A university robotics laboratory teaches and tests how machines cross kerbs, stairs and rubble. It needs a modular wheeled centipede robot: a chain of short driven units that bends over uneven ground. Students drive it by radio with two sticks, for speed and turn, and have nothing else to command at a step. On flat floors it carries small instruments, so it must ride smoothly there.

It works indoors, in dry dust, at 5 to 35 °C. It travels in an existing equipment case and one person lifts it. It uses the laboratory's battery packs, which are changed between sessions. The drives must cut out on the operator's stop or when the radio link is lost, and the robot must not run away down a ramp.

The institute's prototype workshop, a small machining and sheet-metal shop, builds it. It has two technicians and no money for moulds or press tools.

| Target or limit | Value |
|---|---|
| Number a year | 5 |
| Cost each, parts and labour | 6,000 euros |
| Square-edged step, driven at straight | 160 mm, nine tries in ten |
| Rise and fall on a flat floor | 3 mm at most |
| Speed on the flat | 0.3 m/s at least |
| Peak torque at any one wheel | 4 N m |
| Instrument load at mid-length | 10 N |
| Mass | 10 kg at most |
| Case, inside, with cables fitted | 950 x 450 x 300 mm |
| Ground clearance | 40 mm at least |
| Bend between neighbouring units | 30° up, down and sideways; 15° twist |
| Battery pack | 22.2 V, 3 Ah, 38 x 70 x 56 mm |
| Running time, mixed driving | 45 min |

---

**1. A wheel on the floor, three legs at the step**

A plain wheel needs its axle at about the height of the edge. For 160 mm that means a 320 mm wheel, and the case is 300 mm high. A fixed three-spoked wheel would climb, but its axle would rise and fall by 68 mm on the flat, against 3 mm allowed.

So each wheel is a 160 mm circle split into three arc legs, hinged 73 mm from the axle. A swing of 45° puts each tip 136 mm out. With two tips on the floor, the third reaches 136 x (1 + cos 60°) = 204 mm. A 90° swing would put the tips 180 mm out, and two such wheels would strike each other at the 335 mm axle pitch.

**2. The step itself opens the legs**

An actuator in each wheel would add six motors and a third command, and would strain the 6,000 euros. Instead, the axle drives a drum, and the two plates that carry the legs turn freely on the drum's hub. Four light springs carry the plates along with the drum. When a step holds the tread, the drum runs ahead by up to 52° and three links pull the legs out together.

- Closed, the springs give 4 x 2.6 N x 31 mm = 0.32 N m. Open, they give about 0.8 N m, well inside the motor's torque.
- A closed leg lies on a post between the plates. An open one stops when its lever's tail meets a screw head.

**3. Three units with one axle each**

With two units, only one axle would push while the front one hangs on the edge. Four would be 1,165 mm long. Three are 830 mm, and leave two axles to push. Two axles in each unit would double the motors.

**4. The battery moves the axle forward**

The motors lie back to back across the box, which keeps the robot 392 mm wide over its nuts. On the centre line, a 36 mm motor would leave 32 mm on each side of it, and the pack needs 38 mm. With the axle 24 mm forward, the pack stands behind the motors, low in the middle box, and lifts straight out.

**5. Torque, and who carries the blows**

Half a unit, 1.4 kg, on a leg 136 mm long asks 1.9 N m. Half the middle unit with its battery and load, 20 N, asks 2.7 N m. The gear motor is rated at 3 N m at 1.65 A and 60 rpm. Its drive is limited to 2.2 A.

Wheels fitted straight on the gearbox shafts would be simpler, but every knock would reach the gears. So each axle runs in two 6902 bearings in a housing outside the end wall. The whole loaded robot on one wheel is about 95 N. The overhang makes that 95 x 40 / 11.8 = 320 N on the outer bearing, which is good for 2,250 N. The motor's shaft floats in the axle and only its key bears: 4 N m at 4.6 mm is 870 N on 8 mm², or 108 MPa.

**6. A coupling that bends, yet holds a one-axle unit level**

A universal joint gives no twist, and a unit on one axle would tip about it. I use a 28 mm steel ball with a wide flat nose. A spring presses a hardened washer on the nose with 193 N, so the joint returns to straight.

- In pitch it holds 193 N x 11 mm = 2.1 N m. An end box needs at most 1.7 kg x 24 mm = 0.4 N m for its weight and 0.64 N m for its motors' reaction while it drives forward on closed wheels.
- The nose is bevelled at its sides to 5.5 mm, so yaw needs only 1.1 N m, rising to 1.5 at full bend. Whether closed wheels can give that in a turn has to be worked out.
- Solid stops allow 35° of bend, and a pin in a slot allows 20° of twist.
- Units on legs and units on wheels travel at different speeds. A sprung tube therefore slides 15 mm each way and takes 0.73 J. An end unit of 2.6 kg at 0.5 m/s carries 0.33 J.

**7. Sheet between two thick ends**

The 8 mm end walls of 6061 carry motors and axles, and are tapped in all four edges, so sheet closes the box without brackets. A solid end wall would weigh 0.2 kg, so each is pocketed to a 1.5 mm skin. Lid, floor and long walls are 5052 sheet of 1, 1.5 and 2 mm. A wall that carries a coupling is folded to a channel and screwed to the floor. Under the middle box the same screws hold three acetal skids, 3 mm thick.

**8. Printed nylon where the shape is hard**

Ninety legs a year do not pay for a mould, and their ribs, notch and curved tread would be slow to mill. PA12 powder printing needs no tooling, so legs, coupling bodies and spring guides are printed. Flat wheel parts are laser cut from 3 mm 6061, with only the pivot, pin and bush holes reamed.

**9. Power, stop and cables**

Six motors at their limit draw 13.2 A, and relays and boards 0.5 A, together under the 15 A fuse. The controller and the receiver can each drop the relays that cut the drives and short the motors. Shorting needs no power.

One 7 mm cable arches over each coupling, with slack for bend and slide. The aerial sits in a plastic tube outside the metal box.

**Making**

- Laser: lids, floors, blank walls. Coupling walls are folded as well. Frames, levers and links are reamed.
- Mill: end walls; drums, with a broached hexagon; acetal skids.
- Turn: stainless axles and link pins, bearing housings, tie posts, spacers, spring posts, acetal pucks, and brass leg bushes, which are nickel-plated.
- Turn, mill, case-harden and grind: 16MnCr5 ball studs.
- Print in PA12: legs, spring guides, cones, retainers, sleeves, collars, plungers, flanges, battery hood.
- Order to drawing: springs and circuit boards.
- Buy: gear motors, bearings, battery, rubber strip, glands, connectors, fasteners.

**Assembly and service**

1. Build the couplings. The retainer's screws take hold before the centring spring is loaded, and draw it in.
2. Screw the motor to each end wall, slide the axle over its shaft, and screw the housing on.
3. Stand the end walls on the floors, fit the boards, then screw on the long walls with their couplings, and the skids with the feet of the middle box's walls.
4. Join the units, fit the cables, then the battery and lids.
5. Build each wheel on its outer frame and slide it on.

One M5 screw releases a complete wheel. Four lid screws, two hood screws and one plug release the pack.

**Check against the brief**

The changes asked for below, among them the wheels' sensed marks and the longer sliding tubes, are not yet in the model that follows, and must be made before its release.

- Five a year: met in method; nothing needs a mould or press tool.
- Cost: not costed, which must be done before release. Passive legs and couplings, one floor pattern and printed parts serve it.
- 160 mm step: within reach, but I expect to miss nine in ten. My estimate, still to be tested, is four in five with an axle's wheels in phase and three in five otherwise. The middle box can beach on the edge, where its screw heads would catch, so its three skids stand 0.5 mm below them. The outermost heads lie 30 mm outside the skids, so they can still catch when the box leans more than 0.5 / 30, or 1°, sideways; skids must be added over them, and the trials must watch for this. Whenever it drives straight, the controller must bring an axle's wheels into phase by a sensed mark on each, and only by holding one back, as one driven ahead would skid and open. Where the mark and its sensor sit, and how the sensor's lead reaches the drive board, has to be worked out. As even that leaves my estimate at four in five, a wider swing of the legs must be worked out with the longer tubes. Trials must show whether all this gives nine in ten.
- Ride: met while the wheels stay closed. Between treads the heel lies 1.5 mm lower, and bush play adds up to 0.4 mm. Hard turns and the phasing of the wheels, which may open a wheel, are to be tested.
- Speed: met. About 0.46 m/s on 22.2 V, and 0.38 m/s at 18 V.
- 4 N m at a wheel: not yet shown, and to be tested. In proportion to current, 2.1 A would give only 3.8 N m, so the drives' limit is 2.2 A: 3 x 2.2 / 1.65 = 4.0 N m. That leaves nothing for the limit's spread, so each drive must be set by its measured torque.
- 10 N load: met. The lid sags about 0.3 mm.
- Mass: met at about 8.5 kg (6 x 0.44 + 2 x 1.7 + 2.2 + 2 x 0.15). This is over my own 7.5 kg budget.
- Case: met. 830 x 392 x 257 mm over the cables, and 860 mm long with both slides out.
- Clearance: met. 44 mm under the skids and 44.5 mm under the end boxes' screw heads, and still over 40.5 mm when the wheels stand on their heels and a box sags by the play of its sliding tube.
- Bend: met with closed wheels, 35° and 20°. With open legs it is missed sideways: when the slide is fully in, legs of neighbouring wheels can touch well before 30° of yaw. Both sliding tubes must be longer, by a length to be worked out over the whole range of yaw, with the legs open and the sag of the end boxes; the case leaves 45 mm for each.
- Battery: met; the pack's 38 x 70 x 56 mm fit the hood's 39.4 x 71.4 x 58 mm.
- Running time: to be tested. 67 Wh over 45 min allows 89 W on average.
- Stop: to be tested. Shorted motors hold the robot back, but with no friction brake it creeps down a ramp. At its rating a motor loses 24 x 1.65 - 3 x 6.3 = 21 W, so its winding has at most 7.6 Ω, and it gives at least 1.8 N m/A. A 10° ramp puts 95 N x sin 10° x 80 mm / 6 = 0.22 N m on each wheel, which allows 0.22 x 7.6 / 1.8² = 0.5 rad/s, or about 40 mm/s: a creep, not a runaway. The instructions must forbid leaving the robot on a ramp, and the creep must be measured on the laboratory's steepest one.
- 5 to 35 °C: not shown. At their rating two motors put 2 x 21 = 42 W into a closed box, so its warming on a 35 °C day must be worked out.

Other weak spots:

- The springs hold a wheel shut against only 0.32 / 0.08 = 4 N at the tread, so hard turns on a grippy floor may open the outer wheels. If they do, the return springs must be stiffer.
- The ball's nose bears an estimated 2,900 MPa at full bend. It is hardened for this, but its wear needs testing.
- The couplings have no seals against dust, and need bellows. Each lid has a 17 mm opening, which only the middle box's button partly blocks; this gap, the end lids' openings, the relief slots at the ends of the walls' folds and the spare holes in the end boxes' floors must be closed.

design.py (build123d, millimetres) builds the pieces and their assembly, and ends with product, the parts list, where each made piece names the folder of its shop programs. Its other words: bodies: what moves as one, the first standing still; joins: how the copies of a body hold; joints: a tree, each at 0 in the pose drawn; stops: copies that meet at the end of a range; loops: pins that close a linkage; followers: pushed along until they touch; rolls: how it runs on the floor; springs: their two ends; cables: drawn only; order: each copy with the way it comes from, and how far; show: about six seconds of the product at work; along: threaded on before the wire is fixed; carries: the load of its use; yearly: how many are made in a year; spec: the ratings, loads, sizes and flows of such a product; drives: what moves each axis. Part 1 of 3:

FILE: design.py
"""Centipede robot: three driven modules, two passive couplings, six wheels that open into three legs each."""

from math import acos, atan2, cos, degrees, hypot, radians, sin, sqrt, tan

from build123d import *


# ---- The chain. It travels toward +x; the right side is -y.
MODULE_PITCH = 335
MODULES = ("rear", "middle", "front")
SIDES = {"right": -1, "left": 1}
WHEEL_R = 80
AXLE_X = 24  # ahead of the box's middle
WHEEL_PHASE = {"rear right": 129, "middle right": 139, "front right": 31, "rear left": 38, "middle left": 137, "front left": 72}  # first pivot, from +x toward +z

# ---- Holes for screws
CLEAR = {2.5: 2.9, 3: 3.4, 4: 4.5}
PILOT = {3: 2.5, 4: 3.4, 4.8: 3.7}  # in printed pieces, for screws that form their own thread
INSERT_D, INSERT_L = 4, 6  # M3 heat-set inserts
CLINCH = (6.3, 1.5, 4.2, 0.9)  # M3 self-clinching nut: body and shank, across and high
LEAD_IN, SMALL_EDGE = 0.4, 0.3
HEADS = {("cap", 2.5): (4.5, 2.5, 2), ("cap", 3): (5.5, 3, 2.5), ("cap", 4): (7, 4, 3), ("button", 3): (5.7, 1.65, 2), ("button", 4): (7.6, 2.2, 2.5), ("button", 5): (9.5, 2.75, 3),
         ("flanged", 3): (6.9, 1.65, 2), ("countersunk", 3): (6.72, 1.86, 2), ("pan", 2.9): (5.5, 2.4, 2), ("pan", 4.8): (9.1, 4, 3)}  # across, high, key
NUTS = {3: (5.5, 2.4), 4: (7, 3.2)}  # across flats, high
END_WASHER = (15, 5.3, 2)

# ---- Box
BOX_X, BOX_Y, BOX_H, BOX_Z = 104, 254, 96, 47
LID_T, FLOOR_T, WALL_T, END_T = 1, 1.5, 2, 8
SHEET_EDGE = 0.2  # breaks the cut edges of lid and floor
WALL_H, END_W = BOX_H - LID_T - FLOOR_T, BOX_X - 2 * WALL_T
FLOOR_TOP = BOX_Z + FLOOR_T
BOX_MID = FLOOR_TOP + WALL_H / 2
EDGE_HOLES = (-36, -12, 12, 36)  # along each edge of an end wall
EDGE_Y = (BOX_Y - END_T) / 2
BOX_SCREW, BOX_SCREW_L, LID_SCREW_L, EDGE_DEPTH = 2.5, 6, 5, 5.3
OPENING_D, OPENING_AT = 17, (-19, -87)
END_SKIN, END_RIM, END_BOSS, END_BOSS_W, END_GUSSET, END_FILLET = 1.5, 3, 7.5, 5, 17, 3.5  # pocket of the end wall
PAD_T, PAD_D = 5, 42  # seat of the motor
AXLE_AT = (AXLE_X, WHEEL_R - BOX_MID)  # on the end wall
COUPLING_Z, COUPLING_PCD = 121, 37
PILOT_HOLE, PILOT_L = 14, 1.8  # centres a cone or a flange on its wall
GLAND_Y, GLAND_HOLE = 57, 16.3
TOP_LIP, FOOT_LIP, LIP_L, BEND_R, RELIEF = 13, 15, 232, 2, (2, 4.5)  # a wall that carries a coupling is folded to a channel
LIP_SCREWS, LIP_SCREW_IN = (-85, 0, 85), 10.2  # its foot is screwed to the floor
SKID_W, SKID_T, SKID_SINK, SKID_BEVEL = 20, 3, 0.4, 2  # under the middle floor, and lower than its screw heads
CHARGE_AT, CHARGE_HOLE = (-100, 127), 12.2  # y and z of the charge socket in the middle module's front wall

# ---- Gear motor, 36 mm planetary with encoder and keyed shaft
MOTOR_D, MOTOR_CAN_D, MOTOR_GEAR_L, MOTOR_CAN_L, MOTOR_ENCODER_D, MOTOR_ENCODER_L = 36, 35.8, 39.5, 57, 32, 14
MOTOR_SHAFT_D, MOTOR_SHAFT_L = 8, 20
MOTOR_KEY, MOTOR_KEY_AT, MOTOR_KEY_TOP = (3, 10), 10, 5.2  # parallel key DIN 6885 A 3 x 3 x 10
MOTOR_BOSS_D, MOTOR_BOSS_H, MOTOR_PCD, MOTOR_TAP_DEPTH = 22, 2.5, 28, 7
MOTOR_SOCKET = (14, 5, 4.5)
MOTOR_FACE = BOX_Y / 2 - PAD_T

# ---- Axle and its housing
AXLE_BEARING = (15, 28, 7, 19.2)  # 6902, 2.25 kN static, which is 660 N on the tread: bore, outside, width, inner ring
RECESS_D, RECESS_DEPTH, SPIGOT_L = 36, 1, 0.8
HOUSING_D, HOUSING_L, HOUSING_FLANGE, HOUSING_PCD, HOUSING_LIP, LIP_BORE = 32, 19, (48, 3), 42, 1, 24.5
END_FLOAT = 0.2  # keeps the screws' force off the balls
SEAT_1 = BOX_Y / 2 - RECESS_DEPTH
SEAT_2 = BOX_Y / 2 + HOUSING_L - HOUSING_LIP - END_FLOAT - AXLE_BEARING[2]
AXLE_START, AXLE_SHOULDER = SEAT_1, SEAT_2 + AXLE_BEARING[2] + END_FLOAT
SOCKET_D, SOCKET_DEPTH, KEYWAY_TOP, KEYWAY_DEPTH = 8.1, 17, 5.4, 12  # the motor's shaft floats in the socket, and only its key bears
AXLE_COLLAR_D, AXLE_NECK_D, AXLE_HEX, AXLE_D, AXLE_PLAY, AXLE_TAP_DEPTH, HEX_LEAD_IN = 18, 12, 10, 10, 0.02, 14, 1

# ---- Wheel. Distances along the axle count from the robot's middle; angles from the spoke that carries the first spring post.
FRAME_T, INNER_Y, OUTER_Y = 3, 147, 182
FRAME_GAP = OUTER_Y - INNER_Y - FRAME_T
AXLE_END = OUTER_Y + FRAME_T - 0.5
RIM_R, RIM_IN_R, DISC_R, SPOKE_W, FRAME_FILLET = 66, 61, 21, 3.5, 1.5
LEGS = 3
PIVOT_R, PIVOT_LUG_R, PIVOT_START = 73, 5, -60
TIE_R, TIE_LUG_R, TIE_D, TIE_TAP_DEPTH = 69, 4.5, 7, 9
EYE_R, EYE_W = 57, 7
PIVOT_HOLE, PIN_PLAY = 4.1, 0.05  # for the M4 screw through a leg's bush
SIDE_PLAY = 0.5
FRAME_BUSH, FRAME_BUSH_FLANGE = (15, 17), (23, 1)  # flanged plastic bush: bore and outside; across and thick
SPACER_D, SPACER_EDGE, SPACER_PILOT, PRESS, HUB_FLOAT = 19, 0.2, 3, 0.04, 0.1  # the journals on which the frames turn

LEVER_T, LEVER_Y = 3, INNER_Y + FRAME_T + SIDE_PLAY
LEG_Y, TREAD_W = LEVER_Y + LEVER_T, 32
TREAD_IN_R, RIB_IN_R, CHANNEL_R = 74, 65, 76
HEEL_SPAN, TREAD_END, LEG_SPAN, RIB_SPAN = 22, 112, 114, 100  # degrees ahead of the pivot
SADDLE = 8  # degrees to each side of the tie post, where the leg is solid
CLEATS, CLEAT_H, RIB_T, RIB_RUN_OUT = 30, 0.8, 3, 20
TOE_BEVEL, TOE_BEVEL_SPAN = 2, 7
HEEL_R, TOE_R = 78.5, 79.2
HEEL_IN_R, HEEL_BLUNT = 72.7, 4.7  # a full wall beside the lever's screw holes, and no feather edge beside the frame's lug
ROOT_R = HEEL_R - PIVOT_R
BUSH_D, BUSH_L, BUSH_PLAY = 6, FRAME_GAP + 2 * FRAME_T, 0.4  # the bush passes through both frames and dowels them; the play is that of the printed leg
HEEL_WINDOW, HEEL_WINDOW_ANGLE, HEEL_WINDOW_Z = (4, 5), 30, (6, 22)  # the bush shows through these
LEVER_HOLES = ((75.5, -10), (75.5, -20))
LEVER_PILOT, LEVER_CLEAR, LEVER_SPAN = 2.3, 3.1, 25
LEG_SWING = 45  # opens the wheel to 1.7 times its radius
TAIL_W, TAIL_L, TAIL_ANGLE, STOP_HEAD_D, STOP_EYE_W = 8, 26, 120, 5.5, 8
STOP_R = PIVOT_R - (TAIL_W + STOP_HEAD_D) / 2 / sin(radians(TAIL_ANGLE + LEG_SWING))

# The axle drives the drum. While the tread runs freely, springs carry the frames along; when a step holds it, the drum runs ahead and its links pull the legs open.
LINK_T, LINK_W, LINK_EYE_R, LINK_PIN_D, LINK_PRESS = 3, 6, 4, 4, 0.04
LINK_PIN_SPIGOT, LINK_PIN_HEAD, LINK_FLOAT = 3.5, (6, 1), 0.2
LINK_Y = LEG_Y + SIDE_PLAY
DRUM_PIN = (22, -20)  # radius, and angle from the leg's pivot

DRUM_Y, DRUM_W, DRUM_R, DRUM_IN_R, DRUM_RIM_Z = LINK_Y + LINK_T + SIDE_PLAY, 20, 64, 62.5, 2
DRUM_SPOKE_W, DRUM_SPOKE_T, DRUM_HUB_R, DRUM_FILLET, DRUM_TAP_DEPTH = 9, 3.5, 10.5, 4.5, 9
CRANK_H = 12  # the two cranks that have no spoke on them
DRUM_SEAT_D, DRUM_SEAT_DEPTH, DRUM_POST_R = 15, SPACER_PILOT + 0.2, 42
DRUM_ANGLE = PIVOT_START + DRUM_PIN[1]
POST_D, POST_HEAD, POST_END, POST_TAP_DEPTH = 5, (7, 0.8), 159.2, 6.5
SWIVEL_D, SWIVEL_FLOAT = 8, 0.2  # the short post, which turns in the drum's spoke
GUIDE_EYE_D, GUIDE_SEAT, GUIDE_L, PRONG_D, GUIDE_PLAY = 8, 5, 80, 4, 0.4  # the fork inside each pair of springs
GUIDE_Y = POST_END + POST_HEAD[1] + GUIDE_PLAY / 2
SPRING_Y = (163, 170)
RETURN_SPRING = dict(wire=0.5, outer=6.5, active_coils=40, free_length=103)  # they press: 0.32 N m on the drum closed, 0.82 open

# ---- Coupling. Distances count from the wall that carries the cone.
GAP = MODULE_PITCH - BOX_X
BEND, ROLL, STROKE = 35, 20, 15
PRINT_PLAY = 0.3
CONE_D, CONE_FOOT, CONE_END, NECK_D, NECK_END, NECK_PIN_X = 48, 8, 24, 27, 43, 38.5
BALL_X, BALL_D, BALL_PLAY, BALL_NOSE, NOSE_R = 60, 28, 0.2, 3, 3
NOSE_SIDE, NOSE_SLOPE = 5.5, 40  # the nose is bevelled at both sides, so that it yaws more easily than it pitches
FORK_W, FORK_RIDGE, FORK_SLOPE = 12, 3.5, BEND + 2  # the slot that stops the roll on the pin, and never pulls on it
STUD_D, STUD_X, STUD_FILLET, STUD_PLAY, CONE_BORE = 10, 19, 1, 0.2, 7
NECK_PIN = (4, 24, 0.8)  # spring pin: diameter, length, wall
ROLL_PIN_D, ROLL_PIN_L, ROLL_LUG_D = 4, 40, 9
FLARE_D, FLARE_X, FLARE_END, SLEEVE_D, SLEEVE_END = 52, 50, 74, 36, 174
RETAINER_SPIGOT, RETAINER_PCD, RETAINER_SEAT, RETAINER_DEPTH = (44, 2.5), 37, 4, 8.5
RETAINER_HOLE, RETAINER_BORE = 3.6, 6.5  # ISO 273 coarse and DIN 974 for M3, so that the spigot alone locates it
SEAT_BAND, STOP_GAP = (58, 68), 0.5  # degrees from the stud's axis, between which the ball bears; room round the neck at full bend
THRUST_WASHER = (26, 12, 2.75)  # hardened bearing washer LS 1226, on which the ball's nose rocks
PUCK_D, PUCK_L, PUCK_FLOOR, PUCK_BORE, PUCK_SPIGOT = 26, 24, 3.25, 22.6, 2.2
PUCK_X = BALL_X + BALL_NOSE + THRUST_WASHER[2]
NOSE_ARM = sqrt((BALL_D / 2 - NOSE_R) ** 2 - (BALL_NOSE - NOSE_R) ** 2)
PUCK_LIFT = (BALL_NOSE - NOSE_R) * (cos(radians(BEND)) - 1) + NOSE_ARM * sin(radians(BEND))
BULKHEAD_X, BULKHEAD_T, SLEEVE_BORE, KEY_W = 98, 4, 32.6, 12
COLLAR_D, COLLAR_X, COLLAR_END, COLLAR_LUG_R, COLLAR_LUG_W, COLLAR_SCREW_X = 41, 163, 180, 22.5, 7, 169
TUBE_D, TUBE_SCREW_X = 26, 220
TUBE_BORE, HEAD_T, DRAW_WASHER, DRAW_SCREW = 19, 7, (18, 5.5, 2), (4.8, 19)
PLUNGER_X = BULKHEAD_X + BULKHEAD_T + STROKE
HEAD_X = (BULKHEAD_X + BULKHEAD_T + SLEEVE_END - HEAD_T) / 2
KEY_END = HEAD_X + HEAD_T + STROKE
FLANGE_D, FLANGE_T = 45, 5
FLANGE_SPIGOT_L, AERIAL_TUBE = 14, (6, 3, 52)  # outside, bore and reach of the tube that holds the aerial straight
AERIAL_D, AERIAL_L = 2.7, 31  # a quarter wave at 2.4 GHz, in its sheath
# 46 N/mm and 193 N. It centres pitch with 2.1 N m, rising to 4.3 at full bend, and yaw with 1.1, rising to 1.5
CENTRING_SPRING = dict(wire=3.2, outer=22, active_coils=3.5, free_length=33.2, fitted_length=BULKHEAD_X - PUCK_X - PUCK_FLOOR)
# The pair gives 6.5 N/mm, and takes 0.73 J within the stroke; the coils have room to swell in the sleeve
PLUNGER_SPRING = dict(wire=2.2, outer=31.2, active_coils=3, free_length=48, fitted_length=HEAD_X - BULKHEAD_X - BULKHEAD_T)

# ---- Cable gland M16 x 1.5
GLAND_D = 16  # entry thread, major diameter
GLAND_TL = 6  # length of the entry thread
GLAND_S = 18  # spanner size of body and dome nut
GLAND_H = 21  # height above the panel, tightened
GLAND_HEX = 5.0  # height of the body's hexagon
GLAND_NECK = 15.1  # neck inside the dome nut
GLAND_SEAL = 12.2  # outside of the seal
GLAND_CMAX = 9  # thickest cable
GLAND_NS = 19  # spanner size of the locknut
GLAND_NT = 2.8  # thickness of the locknut
GLAND_PANEL = 2  # panel between hexagon and locknut, as drawn
CABLE_D = 7
ARCHES = {"rear": ((40, 13), (51, 39), (63, 64), (80, 78), (103, 83), (129, 73), (151, 53), (169, 29), (188, 9)),
          "front": ((48, 15), (71, 52), (89, 86), (108, 118), (139, 132), (171, 116), (187, 87), (189, 50), (189, 22))}  # the cable's loop: from the cone's wall, and above the glands

# ---- Boards and battery, with places on a board counted from its middle
BOARD_T, BOARD_CORNER, BOARD_HOLE = 1.6, 2, 3.2
POST_X = (-33, 0)  # the standoffs stand between the wall's lip and the motors
DRIVE_BOARD, DRIVE_AT, DRIVE_POST_Y, DRIVE_LIFT = (52, 76), (-22, 80), (-34, 34), 10
CONTROL_BOARD, CONTROL_AT, CONTROL_POST_Y, CONTROL_LIFT = (82, 66), (-8, -84.5), (-29, 16), 55
BUS_SOCKET, MOTOR_LEAD_SOCKET, BATTERY_SOCKET, CHARGE_LEAD_SOCKET = (12.7, 7.4, 9.9), (17.4, 5.8, 7), (10.2, 5.2, 8), (7.4, 5.8, 7)  # Micro-Fit 2 x 3, JST XH 6, XT30, JST XH 2
SOCKET_WALL, PLUG_RISE, PLUG_GRIP, STANDOFF_DEPTH = 0.8, 5, 0.04, 8
DRIVE_BUS_AT, DRIVE_MOTOR_AT, BRAKE_AT = (-1, 22), ((5.5, -33), (5.5, -25)), (4, -14)
CONTROL_BUS_X, CONTROL_BUS_Y, BUS_PEG = {"middle": -34, "rear": 17.5, "front": 32}, 25, (3, 3.66)  # the peg's hole, and how far it lies ahead
CONTROL_BATTERY_AT, CONTROL_CHARGE_AT = (0, 27), (-20, CHARGE_AT[0] - CONTROL_AT[1])
BUTTON_D, BUTTON_L, BUTTON_STEM_D, BUTTON_TOP = 14, 8, 4, 36.5  # it ends at the opening in the lid
SWITCH, SWITCH_AT = (15, 10.5, 12), (OPENING_AT[0] - CONTROL_AT[0], OPENING_AT[1] - CONTROL_AT[1])
FUSE_AT = (-13, 20)
BATTERY_PINS, FUSE_PINS, SWITCH_PINS, FUSE_ROWS = (2, 5, 1.8), (2, 9.92, 1.78), (2, 7, 2.2), 3.4  # count, pitch, hole
RECEIVER, RECEIVER_AT = (11, 18, 6), (-34.5, -8)
BATTERY, BATTERY_AT, PACK_LEAD_AT = (38, 70, 56), (-16, -4), (8, -25)  # no cable or lip lies over the pack, which lifts straight out
FOAM, FOAM_SQUEEZE = (30, 30, 3), 1
HOOD_T, HOOD_PLAY, HOOD_EAR_R, HOOD_FOOT, HOOD_FRAME, HOOD_WINDOW = 2, 0.7, 4, 4, 9, (14, 10)
HOOD_SCREW_Y = BATTERY[1] / 2 + HOOD_PLAY + HOOD_T + 3.5
CHARGE_SOCKET, CHARGE_FLANGE, CHARGE_MOUTH, CHARGE_NUT, CHARGE_TAG = (12, 14), (13.8, 2), (6.3, 10, 2.45), (14, 4.3), (2.2, 0.4, 4.5)  # DC barrel socket 5.5 x 2.5, M12

UP = (Align.CENTER, Align.CENTER, Align.MIN)
DOWN = (Align.CENTER, Align.CENTER, Align.MAX)


def polar(r, angle):
    return r * cos(radians(angle)), r * sin(radians(angle))


def turned(point, about, angle):
    x, y = point[0] - about[0], point[1] - about[1]
    dx, dy = polar(hypot(x, y), degrees(atan2(y, x)) + angle)
    return about[0] + dx, about[1] + dy


def span(a, b):
    """Length and direction of the line from a to b."""
    return hypot(b[0] - a[0], b[1] - a[1]), degrees(atan2(b[1] - a[1], b[0] - a[0]))


def circle_of(d, count=4, start=45):
    return [polar(d / 2, start + 360 * k / count) for k in range(count)]


def board_holes(middle, rows):
    return [(x - middle[0], y) for x in POST_X for y in rows]


DRIVE_HOLES, CONTROL_HOLES = board_holes(DRIVE_AT, DRIVE_POST_Y), board_holes(CONTROL_AT, CONTROL_POST_Y)
RETAINER_SCREWS = [polar(RETAINER_PCD / 2, angle) for angle in (60, 120, 240, 300)]
PIVOT = (PIVOT_R, 0)
LEG_PIN = turned((PIVOT_R + TAIL_L, 0), PIVOT, TAIL_ANGLE)
LINK_L, LINK_ANGLE = span(polar(*DRUM_PIN), LEG_PIN)


def linkage(swing):
    """How far the drum turns on the frames, and the link on the drum, when the legs swing out."""
    pin = turned(LEG_PIN, PIVOT, swing)
    r, angle = span((0, 0), pin)
    angle -= degrees(acos((DRUM_PIN[0] ** 2 + r**2 - LINK_L**2) / (2 * DRUM_PIN[0] * r)))
    drum = angle - DRUM_PIN[1]
    return drum, span(polar(DRUM_PIN[0], angle), pin)[1] - LINK_ANGLE - drum


DRUM_SWING, LINK_SWING = linkage(LEG_SWING)
(POST_SPAN, GUIDE_ANGLE), (OPEN_SPAN, OPEN_ANGLE) = (span((EYE_R, 0), polar(DRUM_POST_R, DRUM_ANGLE + 180 + swing)) for swing in (0, DRUM_SWING))
SPRING_L = POST_SPAN - GUIDE_SEAT - SWIVEL_D / 2


def corners(wires):
    """The vertices at which these outlines have a kink."""
    found = []
    for wire in wires:
        for vertex in wire.vertices():
            ways = [edge.tangent_at(end) for edge in wire.edges() for end in (0, 1) if (edge.position_at(end) - Vector(vertex)).length < 1e-5]
            if len(ways) == 2 and abs(ways[0].dot(ways[1])) < 0.999:
                found.append(Vector(vertex))
    return found


def at_points(sketch, points):
    return [v for v in sketch.vertices() if any((Vector(v) - p).length < 1e-5 for p in points)]


def band(r_in, r_out, start, end):
    """A sector of a ring."""
    with BuildSketch(mode=Mode.PRIVATE) as sector:
        with BuildLine():
            for r in (r_in, r_out):
                ThreePointArc(polar(r, start), polar(r, (start + end) / 2), polar(r, end))
            for angle in (start, end):
                Line(polar(r_in, angle), polar(r_out, angle))
        make_face()
    return sector.sketch


def bar(a, b, width):
    """A round-ended bar from a to b."""
    length, angle = span(a, b)
    with BuildSketch(mode=Mode.PRIVATE) as slot:
        with Locations(((a[0] + b[0]) / 2, (a[1] + b[1]) / 2)):
            SlotCenterToCenter(length, width, rotation=angle)
    return slot.sketch


def bore_edges(part, d):
    return part.edges().filter_by(GeomType.CIRCLE).filter_by(lambda edge: abs(edge.radius - d / 2) < 1e-4)


def radial(r, angle, z):
    """A place on a cylinder, its z axis pointing outward."""
    return Rot(0, 0, angle) * Pos(r, 0, z) * Rot(0, 90, 0)


# ======== Box


def lid_holes():
    return [(x, side * EDGE_Y) for side in (-1, 1) for x in EDGE_HOLES]


def wall_holes():
    return [(side * EDGE_Y, z) for side in (-1, 1) for z in EDGE_HOLES]


def posts(middle, holes):
    return [(middle[0] + x, middle[1] + y) for x, y in holes]


def hood_posts():
    return posts(BATTERY_AT, [(0, -HOOD_SCREW_Y), (0, HOOD_SCREW_Y)])


def lip_screws(side):
    return [(side * (BOX_X / 2 - LIP_SCREW_IN), y) for y in LIP_SCREWS]


def floor_holes():
    return posts(DRIVE_AT, DRIVE_HOLES) + posts(CONTROL_AT, CONTROL_HOLES) + hood_posts() + lip_screws(-1) + lip_screws(1)  # one floor serves all modules


def make_lid():
    with BuildPart() as lid:
        with BuildSketch():
            Rectangle(BOX_X, BOX_Y)
            with Locations(lid_holes()):
                Circle(CLEAR[BOX_SCREW] / 2, mode=Mode.SUBTRACT)
            with Locations(OPENING_AT):
                Circle(OPENING_D / 2, mode=Mode.SUBTRACT)
        extrude(amount=LID_T)
        inner, outer = lid.faces().filter_by(Plane.XY).sort_by(Axis.Z)
        chamfer(outer.edges() + inner.outer_wire().edges() + bore_edges(inner, OPENING_D), SHEET_EDGE)
    return lid.part


def make_floor():
    with BuildPart() as floor:
        with BuildSketch():
            Rectangle(BOX_X, BOX_Y)
            with Locations(lid_holes()):
                Circle(CLEAR[BOX_SCREW] / 2, mode=Mode.SUBTRACT)
            with Locations(floor_holes()):
                Circle(CLEAR[3] / 2, mode=Mode.SUBTRACT)
        extrude(amount=FLOOR_T)
        outer, inner = floor.faces().filter_by(Plane.XY).sort_by(Axis.Z)
        chamfer(outer.edges() + inner.outer_wire().edges(), SHEET_EDGE)
    return floor.part


def make_skid():
    """z = 0 is the face that slides over a step's edge."""
    with BuildPart() as skid:
        Box(BOX_X, SKID_W, SKID_T, align=UP)
        chamfer(skid.edges().filter_by(Axis.Y).group_by(Axis.Z)[0], SKID_BEVEL)
        with Locations([Pos(side * (BOX_X / 2 - LIP_SCREW_IN), 0, SKID_SINK) * Rot(180, 0, 0) for side in (-1, 1)]):
            CounterSinkHole(CLEAR[3] / 2, HEADS["countersunk", 3][0] / 2, counter_sink_angle=90)
    return skid.part


def make_blank_wall():
    with BuildPart() as wall:
        with BuildSketch():
            Rectangle(BOX_Y, WALL_H)
            with Locations(wall_holes()):
                Circle(CLEAR[BOX_SCREW] / 2, mode=Mode.SUBTRACT)
        extrude(amount=WALL_T)
    return wall.part


def channel_holes(side, charge=False):
    """side is -1 for a back wall, and 1 for a front wall, which is its mirror image."""
    level = COUPLING_Z - BOX_MID
    holes = [((0, level), PILOT_HOLE), ((-side * GLAND_Y, level), GLAND_HOLE), *[(at, CLEAR[BOX_SCREW]) for at in wall_holes()]]
    return holes + [((-side * CHARGE_AT[0], CHARGE_AT[1] - BOX_MID), CHARGE_HOLE)] * charge


def bolt_holes():
    return posts((0, COUPLING_Z - BOX_MID), circle_of(COUPLING_PCD))


def reliefs():
    return [(a * (LIP_L + RELIEF[0]) / 2, b * (WALL_H - RELIEF[1]) / 2) for a in (-1, 1) for b in (-1, 1)]


def channel_wall(holes):
    """z = 0 is the outer face; the lips point into the box."""
    h = WALL_H / 2
    with BuildPart() as wall:
        with BuildSketch(Plane.YZ) as section:
            Polygon((-h, 0), (h, 0), (h, TOP_LIP), (h - WALL_T, TOP_LIP), (h - WALL_T, WALL_T), (WALL_T - h, WALL_T), (WALL_T - h, FOOT_LIP), (-h, FOOT_LIP), align=None)
            fillet(at_points(section, [Vector(s * (h - WALL_T), WALL_T) for s in (-1, 1)]), BEND_R)
            fillet(at_points(section, [Vector(s * h, 0) for s in (-1, 1)]), BEND_R + WALL_T)
        extrude(amount=LIP_L / 2, both=True)
        with BuildSketch():  # the flat ends that lie on the end walls
            Rectangle(BOX_Y, WALL_H)
            Rectangle(LIP_L, WALL_H, mode=Mode.SUBTRACT)
            with Locations(reliefs()):  # a relief at each end of a fold
                Rectangle(*RELIEF, mode=Mode.SUBTRACT)
        extrude(amount=WALL_T)
        for at, d in holes + [(at, CLEAR[3]) for at in bolt_holes()]:
            with Locations(at):
                Hole(d / 2)
        with Locations([(x, -h, LIP_SCREW_IN) for x in LIP_SCREWS]):
            Cylinder(CLINCH[2] / 2, 3 * WALL_T, rotation=(90, 0, 0), mode=Mode.SUBTRACT)
    return wall.part


def make_coupling_wall():
    return channel_wall(channel_holes(-1))


def make_cone_wall():
    return channel_wall(channel_holes(1))


def make_socket_wall():
    return channel_wall(channel_holes(1, charge=True))


def edge_places():
    """The tapped holes round an end wall: their mouths, and the direction out of the edge."""
    return [((h, s * WALL_H / 2), 90 * s) for s in (-1, 1) for h in EDGE_HOLES] + [((s * END_W / 2, h), 90 - 90 * s) for s in (-1, 1) for h in EDGE_HOLES]


def end_wall_pocket(with_pad=False):
    """The pocket leaves a rim, with a boss at the two middle tapped holes of each edge and a gusset at each corner; its lower level also leaves the motor's pad."""
    rise, points = END_BOSS - END_RIM, []
    for k in range(4):
        depth, reach = (WALL_H / 2 - END_RIM, END_W / 2 - END_RIM)[:: (-1) ** k]
        edge = [(END_GUSSET - reach, 0)]
        for hole in EDGE_HOLES[1:-1]:
            edge += [(hole - END_BOSS_W / 2 - rise, 0), (hole - END_BOSS_W / 2, rise), (hole + END_BOSS_W / 2, rise), (hole + END_BOSS_W / 2 + rise, 0)]
        points += [turned((along, inward - depth), (0, 0), 90 * k) for along, inward in [*edge, (reach - END_GUSSET, 0)]]
    if with_pad:
        x, y = AXLE_AT[0] - PAD_D / 2, AXLE_AT[1] + PAD_D / 2
        hidden = [k for k, p in enumerate(points) if p[0] > x and p[1] < EDGE_HOLES[2]]
        points[hidden[0] : hidden[-1] + 1] = [(x, END_RIM - WALL_H / 2), (x, y), (END_W / 2 - END_BOSS, y)]
    with BuildSketch(mode=Mode.PRIVATE) as pocket:
        Polygon(*points, align=None)
        fillet(pocket.vertices(), END_FILLET)
    return pocket.sketch


def make_end_wall_left():
    with BuildPart() as wall:
        Box(END_W, WALL_H, END_T, align=UP)
        extrude(Pos(0, 0, PAD_T) * end_wall_pocket(), END_T - PAD_T, dir=(0, 0, 1), mode=Mode.SUBTRACT)
        extrude(Pos(0, 0, END_SKIN) * end_wall_pocket(with_pad=True), PAD_T - END_SKIN, dir=(0, 0, 1), mode=Mode.SUBTRACT)
        with Locations(AXLE_AT):
            Hole(MOTOR_BOSS_D / 2)  # H7 for the gearbox's boss
            Cylinder(RECESS_D / 2, RECESS_DEPTH, align=UP, mode=Mode.SUBTRACT)  # for the housing's spigot
            with Locations(circle_of(HOUSING_PCD)):
                Hole(1.5)  # M3
        chamfer(max(bore_edges(wall, MOTOR_BOSS_D), key=lambda edge: edge.center().Z), SMALL_EDGE)
        with Locations([Pos(*at, RECESS_DEPTH) * Rot(180, 0, 0) for at in posts(AXLE_AT, circle_of(MOTOR_PCD))]):
            CounterSinkHole(CLEAR[3] / 2, HEADS["countersunk", 3][0] / 2, counter_sink_angle=90)
        with Locations([Pos(*mouth, END_T / 2) * radial(0, angle, 0) for mouth, angle in edge_places()]):
            Cylinder(BOX_SCREW / 2, EDGE_DEPTH, align=DOWN, mode=Mode.SUBTRACT)
    return wall.part


def make_end_wall_right():
    left = make_end_wall_left()
    with BuildPart() as wall:
        add(left)
        mirror(about=Plane.XZ, mode=Mode.REPLACE)
    return wall.part


def make_battery_hood():
    """z = 0 is the floor; the ears rest on two standoffs."""
    inside = (BATTERY[0] + 2 * HOOD_PLAY, BATTERY[1] + 2 * HOOD_PLAY, BATTERY[2] + FOAM[2] - FOAM_SQUEEZE)
    top, middle = inside[2] + HOOD_T, (inside[2] + HOOD_FOOT) / 2
    with BuildPart() as hood:
        with BuildSketch(Plane.XY.offset(HOOD_FOOT)):
            RectangleRounded(inside[0] + 2 * HOOD_T, inside[1] + 2 * HOOD_T, HOOD_T)
        extrude(amount=top - HOOD_FOOT)
        with BuildSketch(Plane.XY.offset(CONTROL_LIFT)):
            SlotCenterToCenter(2 * HOOD_SCREW_Y, 2 * HOOD_EAR_R, rotation=90)
        extrude(amount=top - CONTROL_LIFT)
        Box(*inside, align=UP, mode=Mode.SUBTRACT)
        for plane, width in ((Plane.YZ, inside[1]), (Plane.XZ, inside[0])):  # windows for cooling
            with BuildSketch(plane):
                with Locations((0, middle)):
                    RectangleRounded(width - 2 * HOOD_FRAME, inside[2] - HOOD_FOOT - 2 * HOOD_FRAME, HOOD_EAR_R)
            extrude(amount=inside[1], both=True, mode=Mode.SUBTRACT)
        with BuildSketch():  # the pack's plug passes through here
            with Locations(PACK_LEAD_AT):
                RectangleRounded(*HOOD_WINDOW, HOOD_T)
        extrude(amount=top, mode=Mode.SUBTRACT)
        with Locations((0, -HOOD_SCREW_Y), (0, HOOD_SCREW_Y)):
            Hole(CLEAR[3] / 2)
    return hood.part


def board(size, holes, rows=()):
    """rows: the heavy pins, each row with its middle and its angle."""
    with BuildPart() as plate:
        with BuildSketch():
            RectangleRounded(*size, BOARD_CORNER)
            with Locations(holes):
                Circle(BOARD_HOLE / 2, mode=Mode.SUBTRACT)
            for (count, pitch, hole), middle, angle in rows:
                with Locations(Pos(*middle) * Rot(0, 0, angle)):
                    with GridLocations(pitch, 0, count, 1):
                        Circle(hole / 2, mode=Mode.SUBTRACT)
        extrude(amount=BOARD_T)
    return plate.part


def make_drive_board():
    return board(DRIVE_BOARD, DRIVE_HOLES)


def make_control_board():
    fuse = [(FUSE_PINS, (FUSE_AT[0] + side * FUSE_ROWS / 2, FUSE_AT[1]), 90) for side in (-1, 1)]
    pegs = [((1, 0, BUS_PEG[0]), (x, CONTROL_BUS_Y + BUS_PEG[1]), 0) for x in CONTROL_BUS_X.values()]
    return board(CONTROL_BOARD, CONTROL_HOLES, [(BATTERY_PINS, CONTROL_BATTERY_AT, 0), (SWITCH_PINS, SWITCH_AT, 0), *fuse, *pegs])


# ======== Axle


def turned_part(outline):
    """Revolves an outline of (diameter, z) about z."""
    with BuildPart() as part:
        with BuildSketch(Plane.XZ):
            Polygon(*[(d / 2, z) for d, z in outline], align=None)
        revolve(axis=Axis.Z)
    return part.part


def housing_outlines():
    """Outside and inside, from the spigot to the lip."""
    spigot, bore, lip, c = RECESS_D - 0.03, AXLE_BEARING[1], HOUSING_L - HOUSING_LIP, SMALL_EDGE
    flange, thick = HOUSING_FLANGE
    outside = [(spigot - 2 * c, -SPIGOT_L), (spigot, c - SPIGOT_L), (spigot, 0), (flange, 0), (flange, thick), (HOUSING_D, thick), (HOUSING_D, HOUSING_L - c), (HOUSING_D - 2 * c, HOUSING_L)]
    inside = [(bore + 2 * LEAD_IN, -SPIGOT_L), (bore, LEAD_IN - SPIGOT_L), (bore, lip), (LIP_BORE, lip), (LIP_BORE, HOUSING_L)]  # H7 for two 6902
    return outside, inside


def make_bearing_housing():
    outside, inside = housing_outlines()
    with BuildPart() as housing:
        add(turned_part(outside + inside[::-1]))
        with Locations(circle_of(HOUSING_PCD)):
            Hole(CLEAR[3] / 2)
    return housing.part


HEXAGON_Y = (DRUM_Y + SPACER_PILOT - 1, DRUM_Y + DRUM_W - DRUM_SEAT_DEPTH)


def axle_outline():
    """From the motor's end to the wheel's, before the hexagon is milled."""
    seat, neck, wheel, c = AXLE_BEARING[0] + 0.005, AXLE_NECK_D - AXLE_PLAY, AXLE_D - AXLE_PLAY, LEAD_IN  # k5 for the 6902
    collar = SEAT_1 + AXLE_BEARING[2]
    steps = [(seat - 2 * c, AXLE_START), (seat, AXLE_START + c), (seat, collar), (AXLE_COLLAR_D, collar), (AXLE_COLLAR_D, SEAT_2), (seat, SEAT_2), (seat, AXLE_SHOULDER - SMALL_EDGE),
             (seat - 2 * SMALL_EDGE, AXLE_SHOULDER), (neck, AXLE_SHOULDER), (neck, HEXAGON_Y[1] - 2 * HEX_LEAD_IN), (wheel, HEXAGON_Y[1]), (wheel, AXLE_END - HEX_LEAD_IN), (wheel - HEX_LEAD_IN, AXLE_END)]
    return [(d, y - AXLE_START) for d, y in steps]


def make_axle():
    outline = axle_outline()
    length = outline[-1][1]
    with BuildPart() as axle:
        add(turned_part([(0, 0), *outline, (0, length)]))
        with BuildSketch(Plane.XY.offset(HEXAGON_Y[0] - AXLE_START)):  # the hexagon that drives the drum
            Circle(AXLE_COLLAR_D / 2)
            RegularPolygon(AXLE_HEX / 2, 6, major_radius=False, mode=Mode.SUBTRACT)
        extrude(amount=HEXAGON_Y[1] - HEXAGON_Y[0], mode=Mode.SUBTRACT)
        Cylinder(SOCKET_D / 2, SOCKET_DEPTH, align=UP, mode=Mode.SUBTRACT)
        Cone(SOCKET_D / 2 + LEAD_IN, SOCKET_D / 2, LEAD_IN, align=UP, mode=Mode.SUBTRACT)
        Box(KEYWAY_TOP, MOTOR_KEY[0] + AXLE_PLAY, KEYWAY_DEPTH, align=(Align.MIN, Align.CENTER, Align.MIN), mode=Mode.SUBTRACT)  # keyway, DIN 6885
        with Locations((0, 0, length)):
            Cylinder(2.5, AXLE_TAP_DEPTH, align=DOWN, mode=Mode.SUBTRACT)  # M5
    return axle.part


# ======== Wheel

PIVOT_ANGLES = [PIVOT_START + 360 * k / LEGS for k in range(LEGS)]
TIE_ANGLES = [a - 180 / LEGS for a in PIVOT_ANGLES]
POST_ANGLES = (0, 180)


def frame_outline(eyes, eye_r, eye_w):
    """Rim, six spokes and hub disc; lugs for the pivots and the tie posts; eyes in some of the spokes."""
    with BuildSketch(mode=Mode.PRIVATE) as frame:
        Circle(RIM_R)
        Circle(RIM_IN_R, mode=Mode.SUBTRACT)
        Circle(DISC_R)
        with PolarLocations((DISC_R + RIM_R) / 2 - 1, 2 * LEGS):
            Rectangle(RIM_R - DISC_R, SPOKE_W)
        for angles, r, lug in ((PIVOT_ANGLES, PIVOT_R, PIVOT_LUG_R), (TIE_ANGLES, TIE_R, TIE_LUG_R)):
            for angle in angles:
                with Locations(Rot(0, 0, angle) * Pos(r, 0)):
                    Circle(lug)
                    Rectangle(r - RIM_IN_R - 2, 2 * lug, align=(Align.MAX, Align.CENTER))
        for angle in eyes:
            add(bar(polar(eye_r, angle), polar(RIM_IN_R, angle), eye_w))
        fillet(at_points(frame, corners(frame.wires())), FRAME_FILLET)
    return frame.sketch


OUTER_EYES, INNER_EYES = ((*PIVOT_ANGLES, POST_ANGLES[0]), EYE_R, EYE_W), (PIVOT_ANGLES, STOP_R, STOP_EYE_W)


def frame_holes(eyes, eye_hole):
    """The hub's hole is H7, for the flanged bush."""
    return [((0, 0), FRAME_BUSH[1]), *[(polar(PIVOT_R, a), BUSH_D + PIN_PLAY) for a in PIVOT_ANGLES], *[(polar(TIE_R, a), CLEAR[4]) for a in TIE_ANGLES], *[(polar(eyes[1], a), eye_hole) for a in eyes[0]]]


OUTER_HOLES, INNER_HOLES = frame_holes(OUTER_EYES, CLEAR[3]), frame_holes(INNER_EYES, 3)  # M3 for the stop screws


def plate(outline, thickness, holes):
    with BuildPart() as part:
        extrude(outline, thickness, dir=(0, 0, 1))
        for at, d in holes:
            with Locations(at):
                Hole(d / 2)
    return part.part


def make_outer_frame():
    return plate(frame_outline(*OUTER_EYES), FRAME_T, OUTER_HOLES)


def make_inner_frame():
    return plate(frame_outline(*INNER_EYES), FRAME_T, INNER_HOLES)


def spacer_outline(shoulder, end):
    """z = 0 lies on the drum's hub: the pilot that is pressed into it, the collar, and the journal in a frame's bush."""
    pilot, journal, c = DRUM_SEAT_D + PRESS, FRAME_BUSH[0] - PIN_PLAY, SMALL_EDGE
    return [(pilot - 2 * c, -SPACER_PILOT), (pilot, c - SPACER_PILOT), (pilot, 0), (SPACER_D, 0), (SPACER_D, shoulder), (journal, shoulder), (journal, end - c), (journal - 2 * c, end)]


LONG_SPACER = (spacer_outline(DRUM_Y - INNER_Y - FRAME_T - FRAME_BUSH_FLANGE[1] - HUB_FLOAT, DRUM_Y - AXLE_SHOULDER), AXLE_NECK_D + PIN_PLAY)
SHORT_SPACER = (spacer_outline(OUTER_Y - FRAME_BUSH_FLANGE[1] - HUB_FLOAT - DRUM_Y - DRUM_W, OUTER_Y + FRAME_T + END_FLOAT - DRUM_Y - DRUM_W), AXLE_D + PIN_PLAY)


def spacer(outline, bore):
    low, high, c = outline[0][1], outline[-1][1], SPACER_EDGE
    return turned_part([*outline, (bore + 2 * c, high), (bore, high - c), (bore, low + c), (bore + 2 * c, low)])


def make_long_spacer():
    return spacer(*LONG_SPACER)


def make_short_spacer():
    return spacer(*SHORT_SPACER)


def make_leg_bush():
    with BuildPart() as bush:
        Cylinder(BUSH_D / 2, BUSH_L, align=UP)
        chamfer(bush.edges().filter_by(GeomType.CIRCLE), SMALL_EDGE)
        Hole(PIVOT_HOLE / 2)
    return bush.part


def make_tie_post():
    with BuildPart() as post:
        Cylinder(TIE_D / 2, FRAME_GAP, align=UP)
        chamfer(post.edges().filter_by(GeomType.CIRCLE), SMALL_EDGE)
        with Locations(Pos(0, 0, FRAME_GAP), Rot(180, 0, 0)):
            Cylinder(2, TIE_TAP_DEPTH, align=DOWN, mode=Mode.SUBTRACT)  # M4
    return post.part


def solid(outline):
    return turned_part([(0, outline[0][1]), *outline, (0, outline[-1][1])])


LONG_POST_L = OUTER_Y - POST_END
SWIVEL_SHOULDER = DRUM_Y + DRUM_W - DRUM_SPOKE_T - POST_END
SHORT_POST_L = SWIVEL_SHOULDER + DRUM_SPOKE_T + SWIVEL_FLOAT
SWIVEL_TAP_DEPTH = SHORT_POST_L + POST_END - SPRING_Y[1]
LONG_POST = [(POST_HEAD[0], 0), POST_HEAD, (POST_D, POST_HEAD[1]), (POST_D, LONG_POST_L - SMALL_EDGE), (POST_D - 2 * SMALL_EDGE, LONG_POST_L)]
SHORT_POST = [(SWIVEL_D - 2 * SMALL_EDGE, 0), (SWIVEL_D, SMALL_EDGE), (SWIVEL_D, SWIVEL_SHOULDER), (POST_D - PIN_PLAY, SWIVEL_SHOULDER), (POST_D - PIN_PLAY, SHORT_POST_L - SPACER_EDGE),
              (POST_D - PIN_PLAY - 2 * SPACER_EDGE, SHORT_POST_L)]


def make_long_spring_post():
    """z = 0 is the head that keeps the guide on."""
    with BuildPart() as post:
        add(solid(LONG_POST))
        with Locations((0, 0, LONG_POST_L)):
            Cylinder(1.5, POST_TAP_DEPTH, align=DOWN, mode=Mode.SUBTRACT)  # M3
    return post.part


def make_short_spring_post():
    """z = 0 is the free end; the guide's prongs slide through the two cross holes."""
    with BuildPart() as post:
        add(solid(SHORT_POST))
        with Locations([radial(0, 0, y - POST_END) for y in SPRING_Y]):
            Hole((PRONG_D + GUIDE_PLAY) / 2)
        with Locations((0, 0, SHORT_POST_L)):
            Cylinder(1.5, SWIVEL_TAP_DEPTH, align=DOWN, mode=Mode.SUBTRACT)  # M3
    return post.part


def make_spring_guide():
    """An eye on the long post, the seat of two springs, and a prong through each of them."""
    with BuildPart() as guide:
        with Locations([radial(0, 0, y - GUIDE_Y) for y in SPRING_Y]):
            Cylinder(PRONG_D / 2, GUIDE_L, align=UP)
        chamfer(guide.edges().filter_by(GeomType.CIRCLE).group_by(Axis.X)[-1], LEAD_IN)
        Cylinder(GUIDE_EYE_D / 2, OUTER_Y - GUIDE_PLAY / 2 - GUIDE_Y, align=UP)
        Box(GUIDE_SEAT, GUIDE_EYE_D, SPRING_Y[1] + RETURN_SPRING["outer"] / 2 - GUIDE_Y, align=(Align.MIN, Align.CENTER, Align.MIN))
        Hole((POST_D + GUIDE_PLAY) / 2)
    return guide.part


DRUM_PINS = circle_of(2 * DRUM_PIN[0], LEGS, 0)
DRUM_SPOKE_HOLES = circle_of(2 * DRUM_POST_R, 2, 0)


def drum_room(cranks=True, spokes=False):
    """Between the drum's wall and its hub with the three cranks; with the spokes, its two windows."""
    with BuildSketch(mode=Mode.PRIVATE) as room:
        Circle(DRUM_IN_R)
        for pin in DRUM_PINS * cranks:
            add(bar((0, 0), pin, DRUM_SPOKE_W), mode=Mode.SUBTRACT)
        if spokes:
            Rectangle(2 * DRUM_R, DRUM_SPOKE_W, mode=Mode.SUBTRACT)
        if cranks:
            fillet(at_points(room, corners(room.wires())), DRUM_FILLET)
        Circle(DRUM_HUB_R, mode=Mode.SUBTRACT)
        fillet(at_points(room, corners(room.wires())), DRUM_FILLET)
    return room.sketch


def make_drum():
    """z = 0 is the face of the cranks; the spokes are at the outboard face."""
    with BuildPart() as drum:
        Cylinder(DRUM_R, DRUM_W, align=UP)
        extrude(drum_room(), DRUM_W - DRUM_SPOKE_T, dir=(0, 0, 1), mode=Mode.SUBTRACT)
        extrude(drum_room(spokes=True), DRUM_W, dir=(0, 0, 1), mode=Mode.SUBTRACT)
        extrude(Pos(0, 0, CRANK_H) * drum_room(cranks=False, spokes=True), DRUM_W, dir=(0, 0, 1), mode=Mode.SUBTRACT)
        add(ring(2 * DRUM_R + 2, 2 * DRUM_IN_R - 2, DRUM_RIM_Z), mode=Mode.SUBTRACT)  # the link pins' heads pass the rim
        with BuildSketch():
            RegularPolygon((AXLE_HEX + PIN_PLAY) / 2, 6, major_radius=False)
        extrude(amount=DRUM_W, mode=Mode.SUBTRACT)
        with Locations(Pos(0, 0, 0), Pos(0, 0, DRUM_W) * Rot(180, 0, 0)):
            Cylinder(DRUM_SEAT_D / 2, DRUM_SEAT_DEPTH, align=UP, mode=Mode.SUBTRACT)  # H7 for the spacers' pilots
        chamfer(bore_edges(drum, DRUM_SEAT_D).group_by(Axis.Z)[0] + bore_edges(drum, DRUM_SEAT_D).group_by(Axis.Z)[-1], SMALL_EDGE)
        with Locations((0, 0, DRUM_SEAT_DEPTH)):
            Cone(AXLE_HEX / 2 + HEX_LEAD_IN, AXLE_HEX / 2, HEX_LEAD_IN, align=UP, mode=Mode.SUBTRACT)
        with Locations(DRUM_SPOKE_HOLES):
            Hole(POST_D / 2)
        with Locations(DRUM_PINS):
            Cylinder(1.5, DRUM_TAP_DEPTH, align=UP, mode=Mode.SUBTRACT)  # M3
    return drum.part


def make_leg_right():
    """About the wheel's axis, closed, with its pivot on +x; z = 0 is the face that the lever lies on."""
    inner_face, outer_face, post_at = DRUM_Y - LEG_Y, OUTER_Y - SIDE_PLAY - LEG_Y, -180 / LEGS
    post_r, post_angle = span(PIVOT, polar(TIE_R, post_at))
    with BuildPart() as leg:
        with BuildSketch():  # the arc that carries the tread, and the toe that keeps a step's edge from peeling it
            add(band(TREAD_IN_R, HEEL_R, -LEG_SPAN, -HEEL_SPAN))
            add(band(HEEL_IN_R, HEEL_R, -HEEL_SPAN, 0))
            add(band(TREAD_IN_R, TOE_R, -LEG_SPAN, -TREAD_END))
            bevel = [polar(TREAD_IN_R, TOE_BEVEL_SPAN - LEG_SPAN), polar(RIB_IN_R, -LEG_SPAN - 1), polar(TREAD_IN_R + TOE_BEVEL, -LEG_SPAN)]
            Polygon(*bevel, align=None, mode=Mode.SUBTRACT)  # lets the toe pass the next lever's tail on its way in
        extrude(amount=TREAD_W)
        with BuildSketch():  # root, round the bush and the lever's screws
            add(band(PIVOT_R - ROOT_R, HEEL_R, -HEEL_SPAN, 0))
            with Locations(PIVOT):
                Circle(ROOT_R)
        extrude(amount=outer_face)
        with BuildSketch(mode=Mode.PRIVATE) as ribs:  # two ribs, which run out toward the tip
            add(band(RIB_IN_R, CHANNEL_R, -RIB_SPAN, -HEEL_SPAN / 2))
            Polygon(polar(TREAD_IN_R + 1, -RIB_SPAN - 1), polar(RIB_IN_R - 1, RIB_RUN_OUT - RIB_SPAN), polar(RIB_IN_R - 3, -RIB_SPAN - 1), align=None, mode=Mode.SUBTRACT)
            with BuildLine(mode=Mode.PRIVATE):  # the notch that lies on the tie post, and lets it pass
                way = CenterArc(PIVOT, post_r, post_angle - degrees(SIDE_PLAY / post_r), -LEG_SWING / 3)
            SlotArc(way, TIE_D + 2 * SIDE_PLAY, mode=Mode.SUBTRACT)
        extrude(Pos(0, 0, inner_face) * ribs.sketch, outer_face - inner_face, dir=(0, 0, 1))
        with BuildSketch(Plane.XY.offset(inner_face + RIB_T)):  # the channel between them, on both sides of the saddle
            add(band(RIB_IN_R - 1, CHANNEL_R, -RIB_SPAN, post_at - SADDLE))
            add(band(RIB_IN_R - 1, CHANNEL_R, post_at + SADDLE, -HEEL_SPAN))
        extrude(amount=outer_face - inner_face - 2 * RIB_T, mode=Mode.SUBTRACT)
        with Locations((*PIVOT, outer_face)):  # room for the outer frame's lug
            Cylinder(ROOT_R + SIDE_PLAY, TREAD_W, align=UP, mode=Mode.SUBTRACT)
            Box(2 * ROOT_R, 2 * HEEL_BLUNT, TREAD_W, align=(Align.MIN, Align.CENTER, Align.MIN), mode=Mode.SUBTRACT)
        with Locations(PIVOT):
            Hole((BUSH_D + BUSH_PLAY) / 2)
        with Locations([polar(*at) for at in LEVER_HOLES]):
            Hole(LEVER_PILOT / 2)
        with Locations([Pos(*PIVOT) * radial(0, HEEL_WINDOW_ANGLE, z) for z in HEEL_WINDOW_Z]):
            Box(*HEEL_WINDOW, 2 * ROOT_R, align=UP, mode=Mode.SUBTRACT)
    return leg.part


def make_leg_left():
    right = make_leg_right()
    with BuildPart() as leg:
        add(right)
        mirror(about=Plane.XZ, mode=Mode.REPLACE)
    return leg.part


def lever_outline():
    """About the wheel's axis like the leg: a plate on its heel, and the tail that the link pulls against its stop."""
    with BuildSketch(mode=Mode.PRIVATE) as lever:
        add(band(PIVOT_R - ROOT_R, HEEL_R, -LEVER_SPAN, 0))
        with Locations(PIVOT):
            Circle(ROOT_R)
        add(bar(PIVOT, LEG_PIN, TAIL_W))
        fillet(at_points(lever, corners(lever.wires())), 1)
    return lever.sketch


def lever_holes():
    return [(PIVOT, BUSH_D + PIN_PLAY), (LEG_PIN, LINK_PIN_SPIGOT), *[(polar(*at), LEVER_CLEAR) for at in LEVER_HOLES]]


def make_lever():
    return plate(lever_outline(), LEVER_T, lever_holes())


LINK_PIN_NECK = LINK_Y + LINK_T + LINK_FLOAT - LEVER_Y
LINK_PIN = [(LINK_PIN_SPIGOT - 2 * SMALL_EDGE, 0), (LINK_PIN_SPIGOT + LINK_PRESS, SMALL_EDGE), (LINK_PIN_SPIGOT + LINK_PRESS, LEVER_T), (LINK_PIN_D, LEVER_T), (LINK_PIN_D, LINK_PIN_NECK),
            (LINK_PIN_HEAD[0], LINK_PIN_NECK), (LINK_PIN_HEAD[0], LINK_PIN_NECK + LINK_PIN_HEAD[1])]


def make_link_pin():
    """Pressed into the lever up to its shoulder; the head keeps the link on."""
    return solid(LINK_PIN)


def link_outline():
    with BuildSketch(mode=Mode.PRIVATE) as link:
        add(bar((0, 0), (LINK_L, 0), LINK_W))
        with Locations((0, 0), (LINK_L, 0)):
            Circle(LINK_EYE_R)
        fillet(at_points(link, corners(link.wires())), LINK_EYE_R)
    return link.sketch

def link_holes():
    return [((x, 0), LINK_PIN_D + PIN_PLAY) for x in (0, LINK_L)]


def make_link():
    return plate(link_outline(), LINK_T, link_holes())


def coil(outer, wire, fitted_length, **_):
    with BuildPart() as spring:
        Cylinder(outer / 2, fitted_length, align=UP)
        Hole(outer / 2 - wire)
    return spring.part


def make_return_spring():
    return coil(**RETURN_SPRING, fitted_length=SPRING_L)


# ======== Coupling. Each piece lies along z, which is the robot's x; its x is the robot's y.


def wall_pilot(bore, way):
    """The short spigot in the wall's hole, from the bore outward."""
    pilot = PILOT_HOLE - PRINT_PLAY
    return [(bore, way * PILOT_L), (pilot - 2 * LEAD_IN, way * PILOT_L), (pilot, way * (PILOT_L - LEAD_IN)), (pilot, 0)]


def make_cone():
    with BuildPart() as cone:
        bore = STUD_D + STUD_PLAY
        add(turned_part([*wall_pilot(CONE_BORE, -1), (CONE_D, 0), (CONE_D, CONE_FOOT), (NECK_D, CONE_END), (NECK_D, NECK_END - LEAD_IN), (NECK_D - 2 * LEAD_IN, NECK_END),
                         (bore + 2 * LEAD_IN, NECK_END), (bore, NECK_END - LEAD_IN), (bore, STUD_X), (CONE_BORE, STUD_X)]))
        fillet([e for e in cone.edges().filter_by(GeomType.CIRCLE) if abs(e.center().Z - CONE_END) < 0.01], CONE_FOOT)
        with Locations(circle_of(COUPLING_PCD)):
            Cylinder(INSERT_D / 2, INSERT_L + 1, align=UP, mode=Mode.SUBTRACT)
        with Locations(radial(0, 0, NECK_PIN_X)):
            Hole(NECK_PIN[0] / 2)
    return cone.part


def stud_section():
    """Half of the turned stud, about the ball's centre: x is the radius, y runs along the axis."""
    foot = STUD_X - BALL_X
    with BuildSketch(mode=Mode.PRIVATE) as section:
        Circle(BALL_D / 2)
        Rectangle(STUD_D, -foot, align=(Align.CENTER, Align.MAX))
        with Locations((0, BALL_NOSE)):
            Rectangle(BALL_D, BALL_D - foot, align=(Align.MIN, Align.MAX), mode=Mode.INTERSECT)
        fillet(section.vertices().group_by(Axis.Y)[-1].sort_by(Axis.X)[-1], NOSE_R)
        fillet(section.vertices().group_by(Axis.Y)[1], STUD_FILLET)
        chamfer(section.vertices().group_by(Axis.Y)[0].sort_by(Axis.X)[-1], LEAD_IN)
    return section.sketch


def nose_bevels():
    """What is milled off each side of the nose, seen from above."""
    top, reach = BALL_NOSE + 0.01, BALL_D / 2 + 1  # the cutter runs out just clear of the turned face
    start, middle, end = (turned((NOSE_SIDE, top), (NOSE_SIDE, top - NOSE_R), -NOSE_SLOPE * k / 2) for k in range(3))
    with BuildSketch(mode=Mode.PRIVATE) as bevels:
        with BuildLine():
            ThreePointArc(start, middle, end)
            Polyline(end, (reach, end[1] - (reach - end[0]) * tan(radians(NOSE_SLOPE))), (reach, top + 1), (NOSE_SIDE, top + 1), start)
        make_face()
        mirror(about=Plane.YZ)
    return bevels.sketch


FORK_FLOOR = [(x, -FORK_RIDGE - abs(x) * tan(radians(FORK_SLOPE))) for x in (-BALL_D / 2, 0, BALL_D / 2)]


def make_ball_stud():
    """About the ball's centre."""
    with BuildPart() as stud:
        revolve(Plane.XZ * stud_section(), axis=Axis.Z)
        with BuildSketch(Plane.XZ):  # the roll pin yaws over the slot's ridge
            Polygon(*FORK_FLOOR, (BALL_D / 2, BALL_D), (-BALL_D / 2, BALL_D), align=None)
        extrude(amount=FORK_W / 2, both=True, mode=Mode.SUBTRACT)
        extrude(Plane.XZ.offset(BALL_D) * nose_bevels(), 2 * BALL_D, dir=(0, 1, 0), mode=Mode.SUBTRACT)
        with Locations(radial(0, 0, NECK_PIN_X - BALL_X)):
            Hole(NECK_PIN[0] / 2)
    return stud.part


def clear_of(d, depth):
    """The diameter that a round neck sweeps at full bend, so far behind the ball's centre."""
    return (d + 2 * depth * sin(radians(BEND))) / cos(radians(BEND)), -depth


def make_retainer():
    """About the ball's centre. The whole rim of the flare: a seat for the ball, and a solid cone on which the neck lies at full bend."""
    spigot, step = RETAINER_SPIGOT
    mouth, neck = BALL_X - FLARE_X, BALL_X - NECK_END - STOP_GAP
    (lip_z, lip_r), (band_z, band_r) = (polar(BALL_D / 2, angle) for angle in SEAT_BAND)
    corner = turned((neck, NECK_D / 2), (0, 0), BEND)[0]
    shelf = (neck - RETAINER_DEPTH * cos(radians(BEND))) / sin(radians(BEND))
    throat = BALL_D / sin(radians(SEAT_BAND[1]))
    with BuildPart() as retainer:
        add(turned_part([(throat, 0), (spigot - 2 * LEAD_IN, 0), (spigot, -LEAD_IN), (spigot, -step), (FLARE_D, -step), (FLARE_D, -mouth), clear_of(NECK_D, mouth), clear_of(NECK_D, corner),
                         (2 * shelf, -RETAINER_DEPTH), clear_of(STUD_D + 2 * STOP_GAP, RETAINER_DEPTH), (2 * lip_r, -lip_z), (2 * lip_r, -band_z), (2 * band_r, -band_z)]))
        Sphere(BALL_D / 2 + 0.01, mode=Mode.SUBTRACT)
        with Locations([radial(throat / 2, angle, 0) for angle in (0, 180)]):  # two lugs carry the roll pin, and key the retainer in the sleeve
            Cylinder(ROLL_LUG_D / 2, (ROLL_PIN_L - throat) / 2 + 1, align=UP)
        Cylinder((ROLL_PIN_D + PRINT_PLAY / 2) / 2, FLARE_D, rotation=(0, 90, 0), mode=Mode.SUBTRACT)
        with Locations([(*at, -RETAINER_SEAT) for at in RETAINER_SCREWS]):
            Hole(RETAINER_HOLE / 2)
            Cylinder(RETAINER_BORE / 2, mouth, align=DOWN, mode=Mode.SUBTRACT)
    return retainer.part
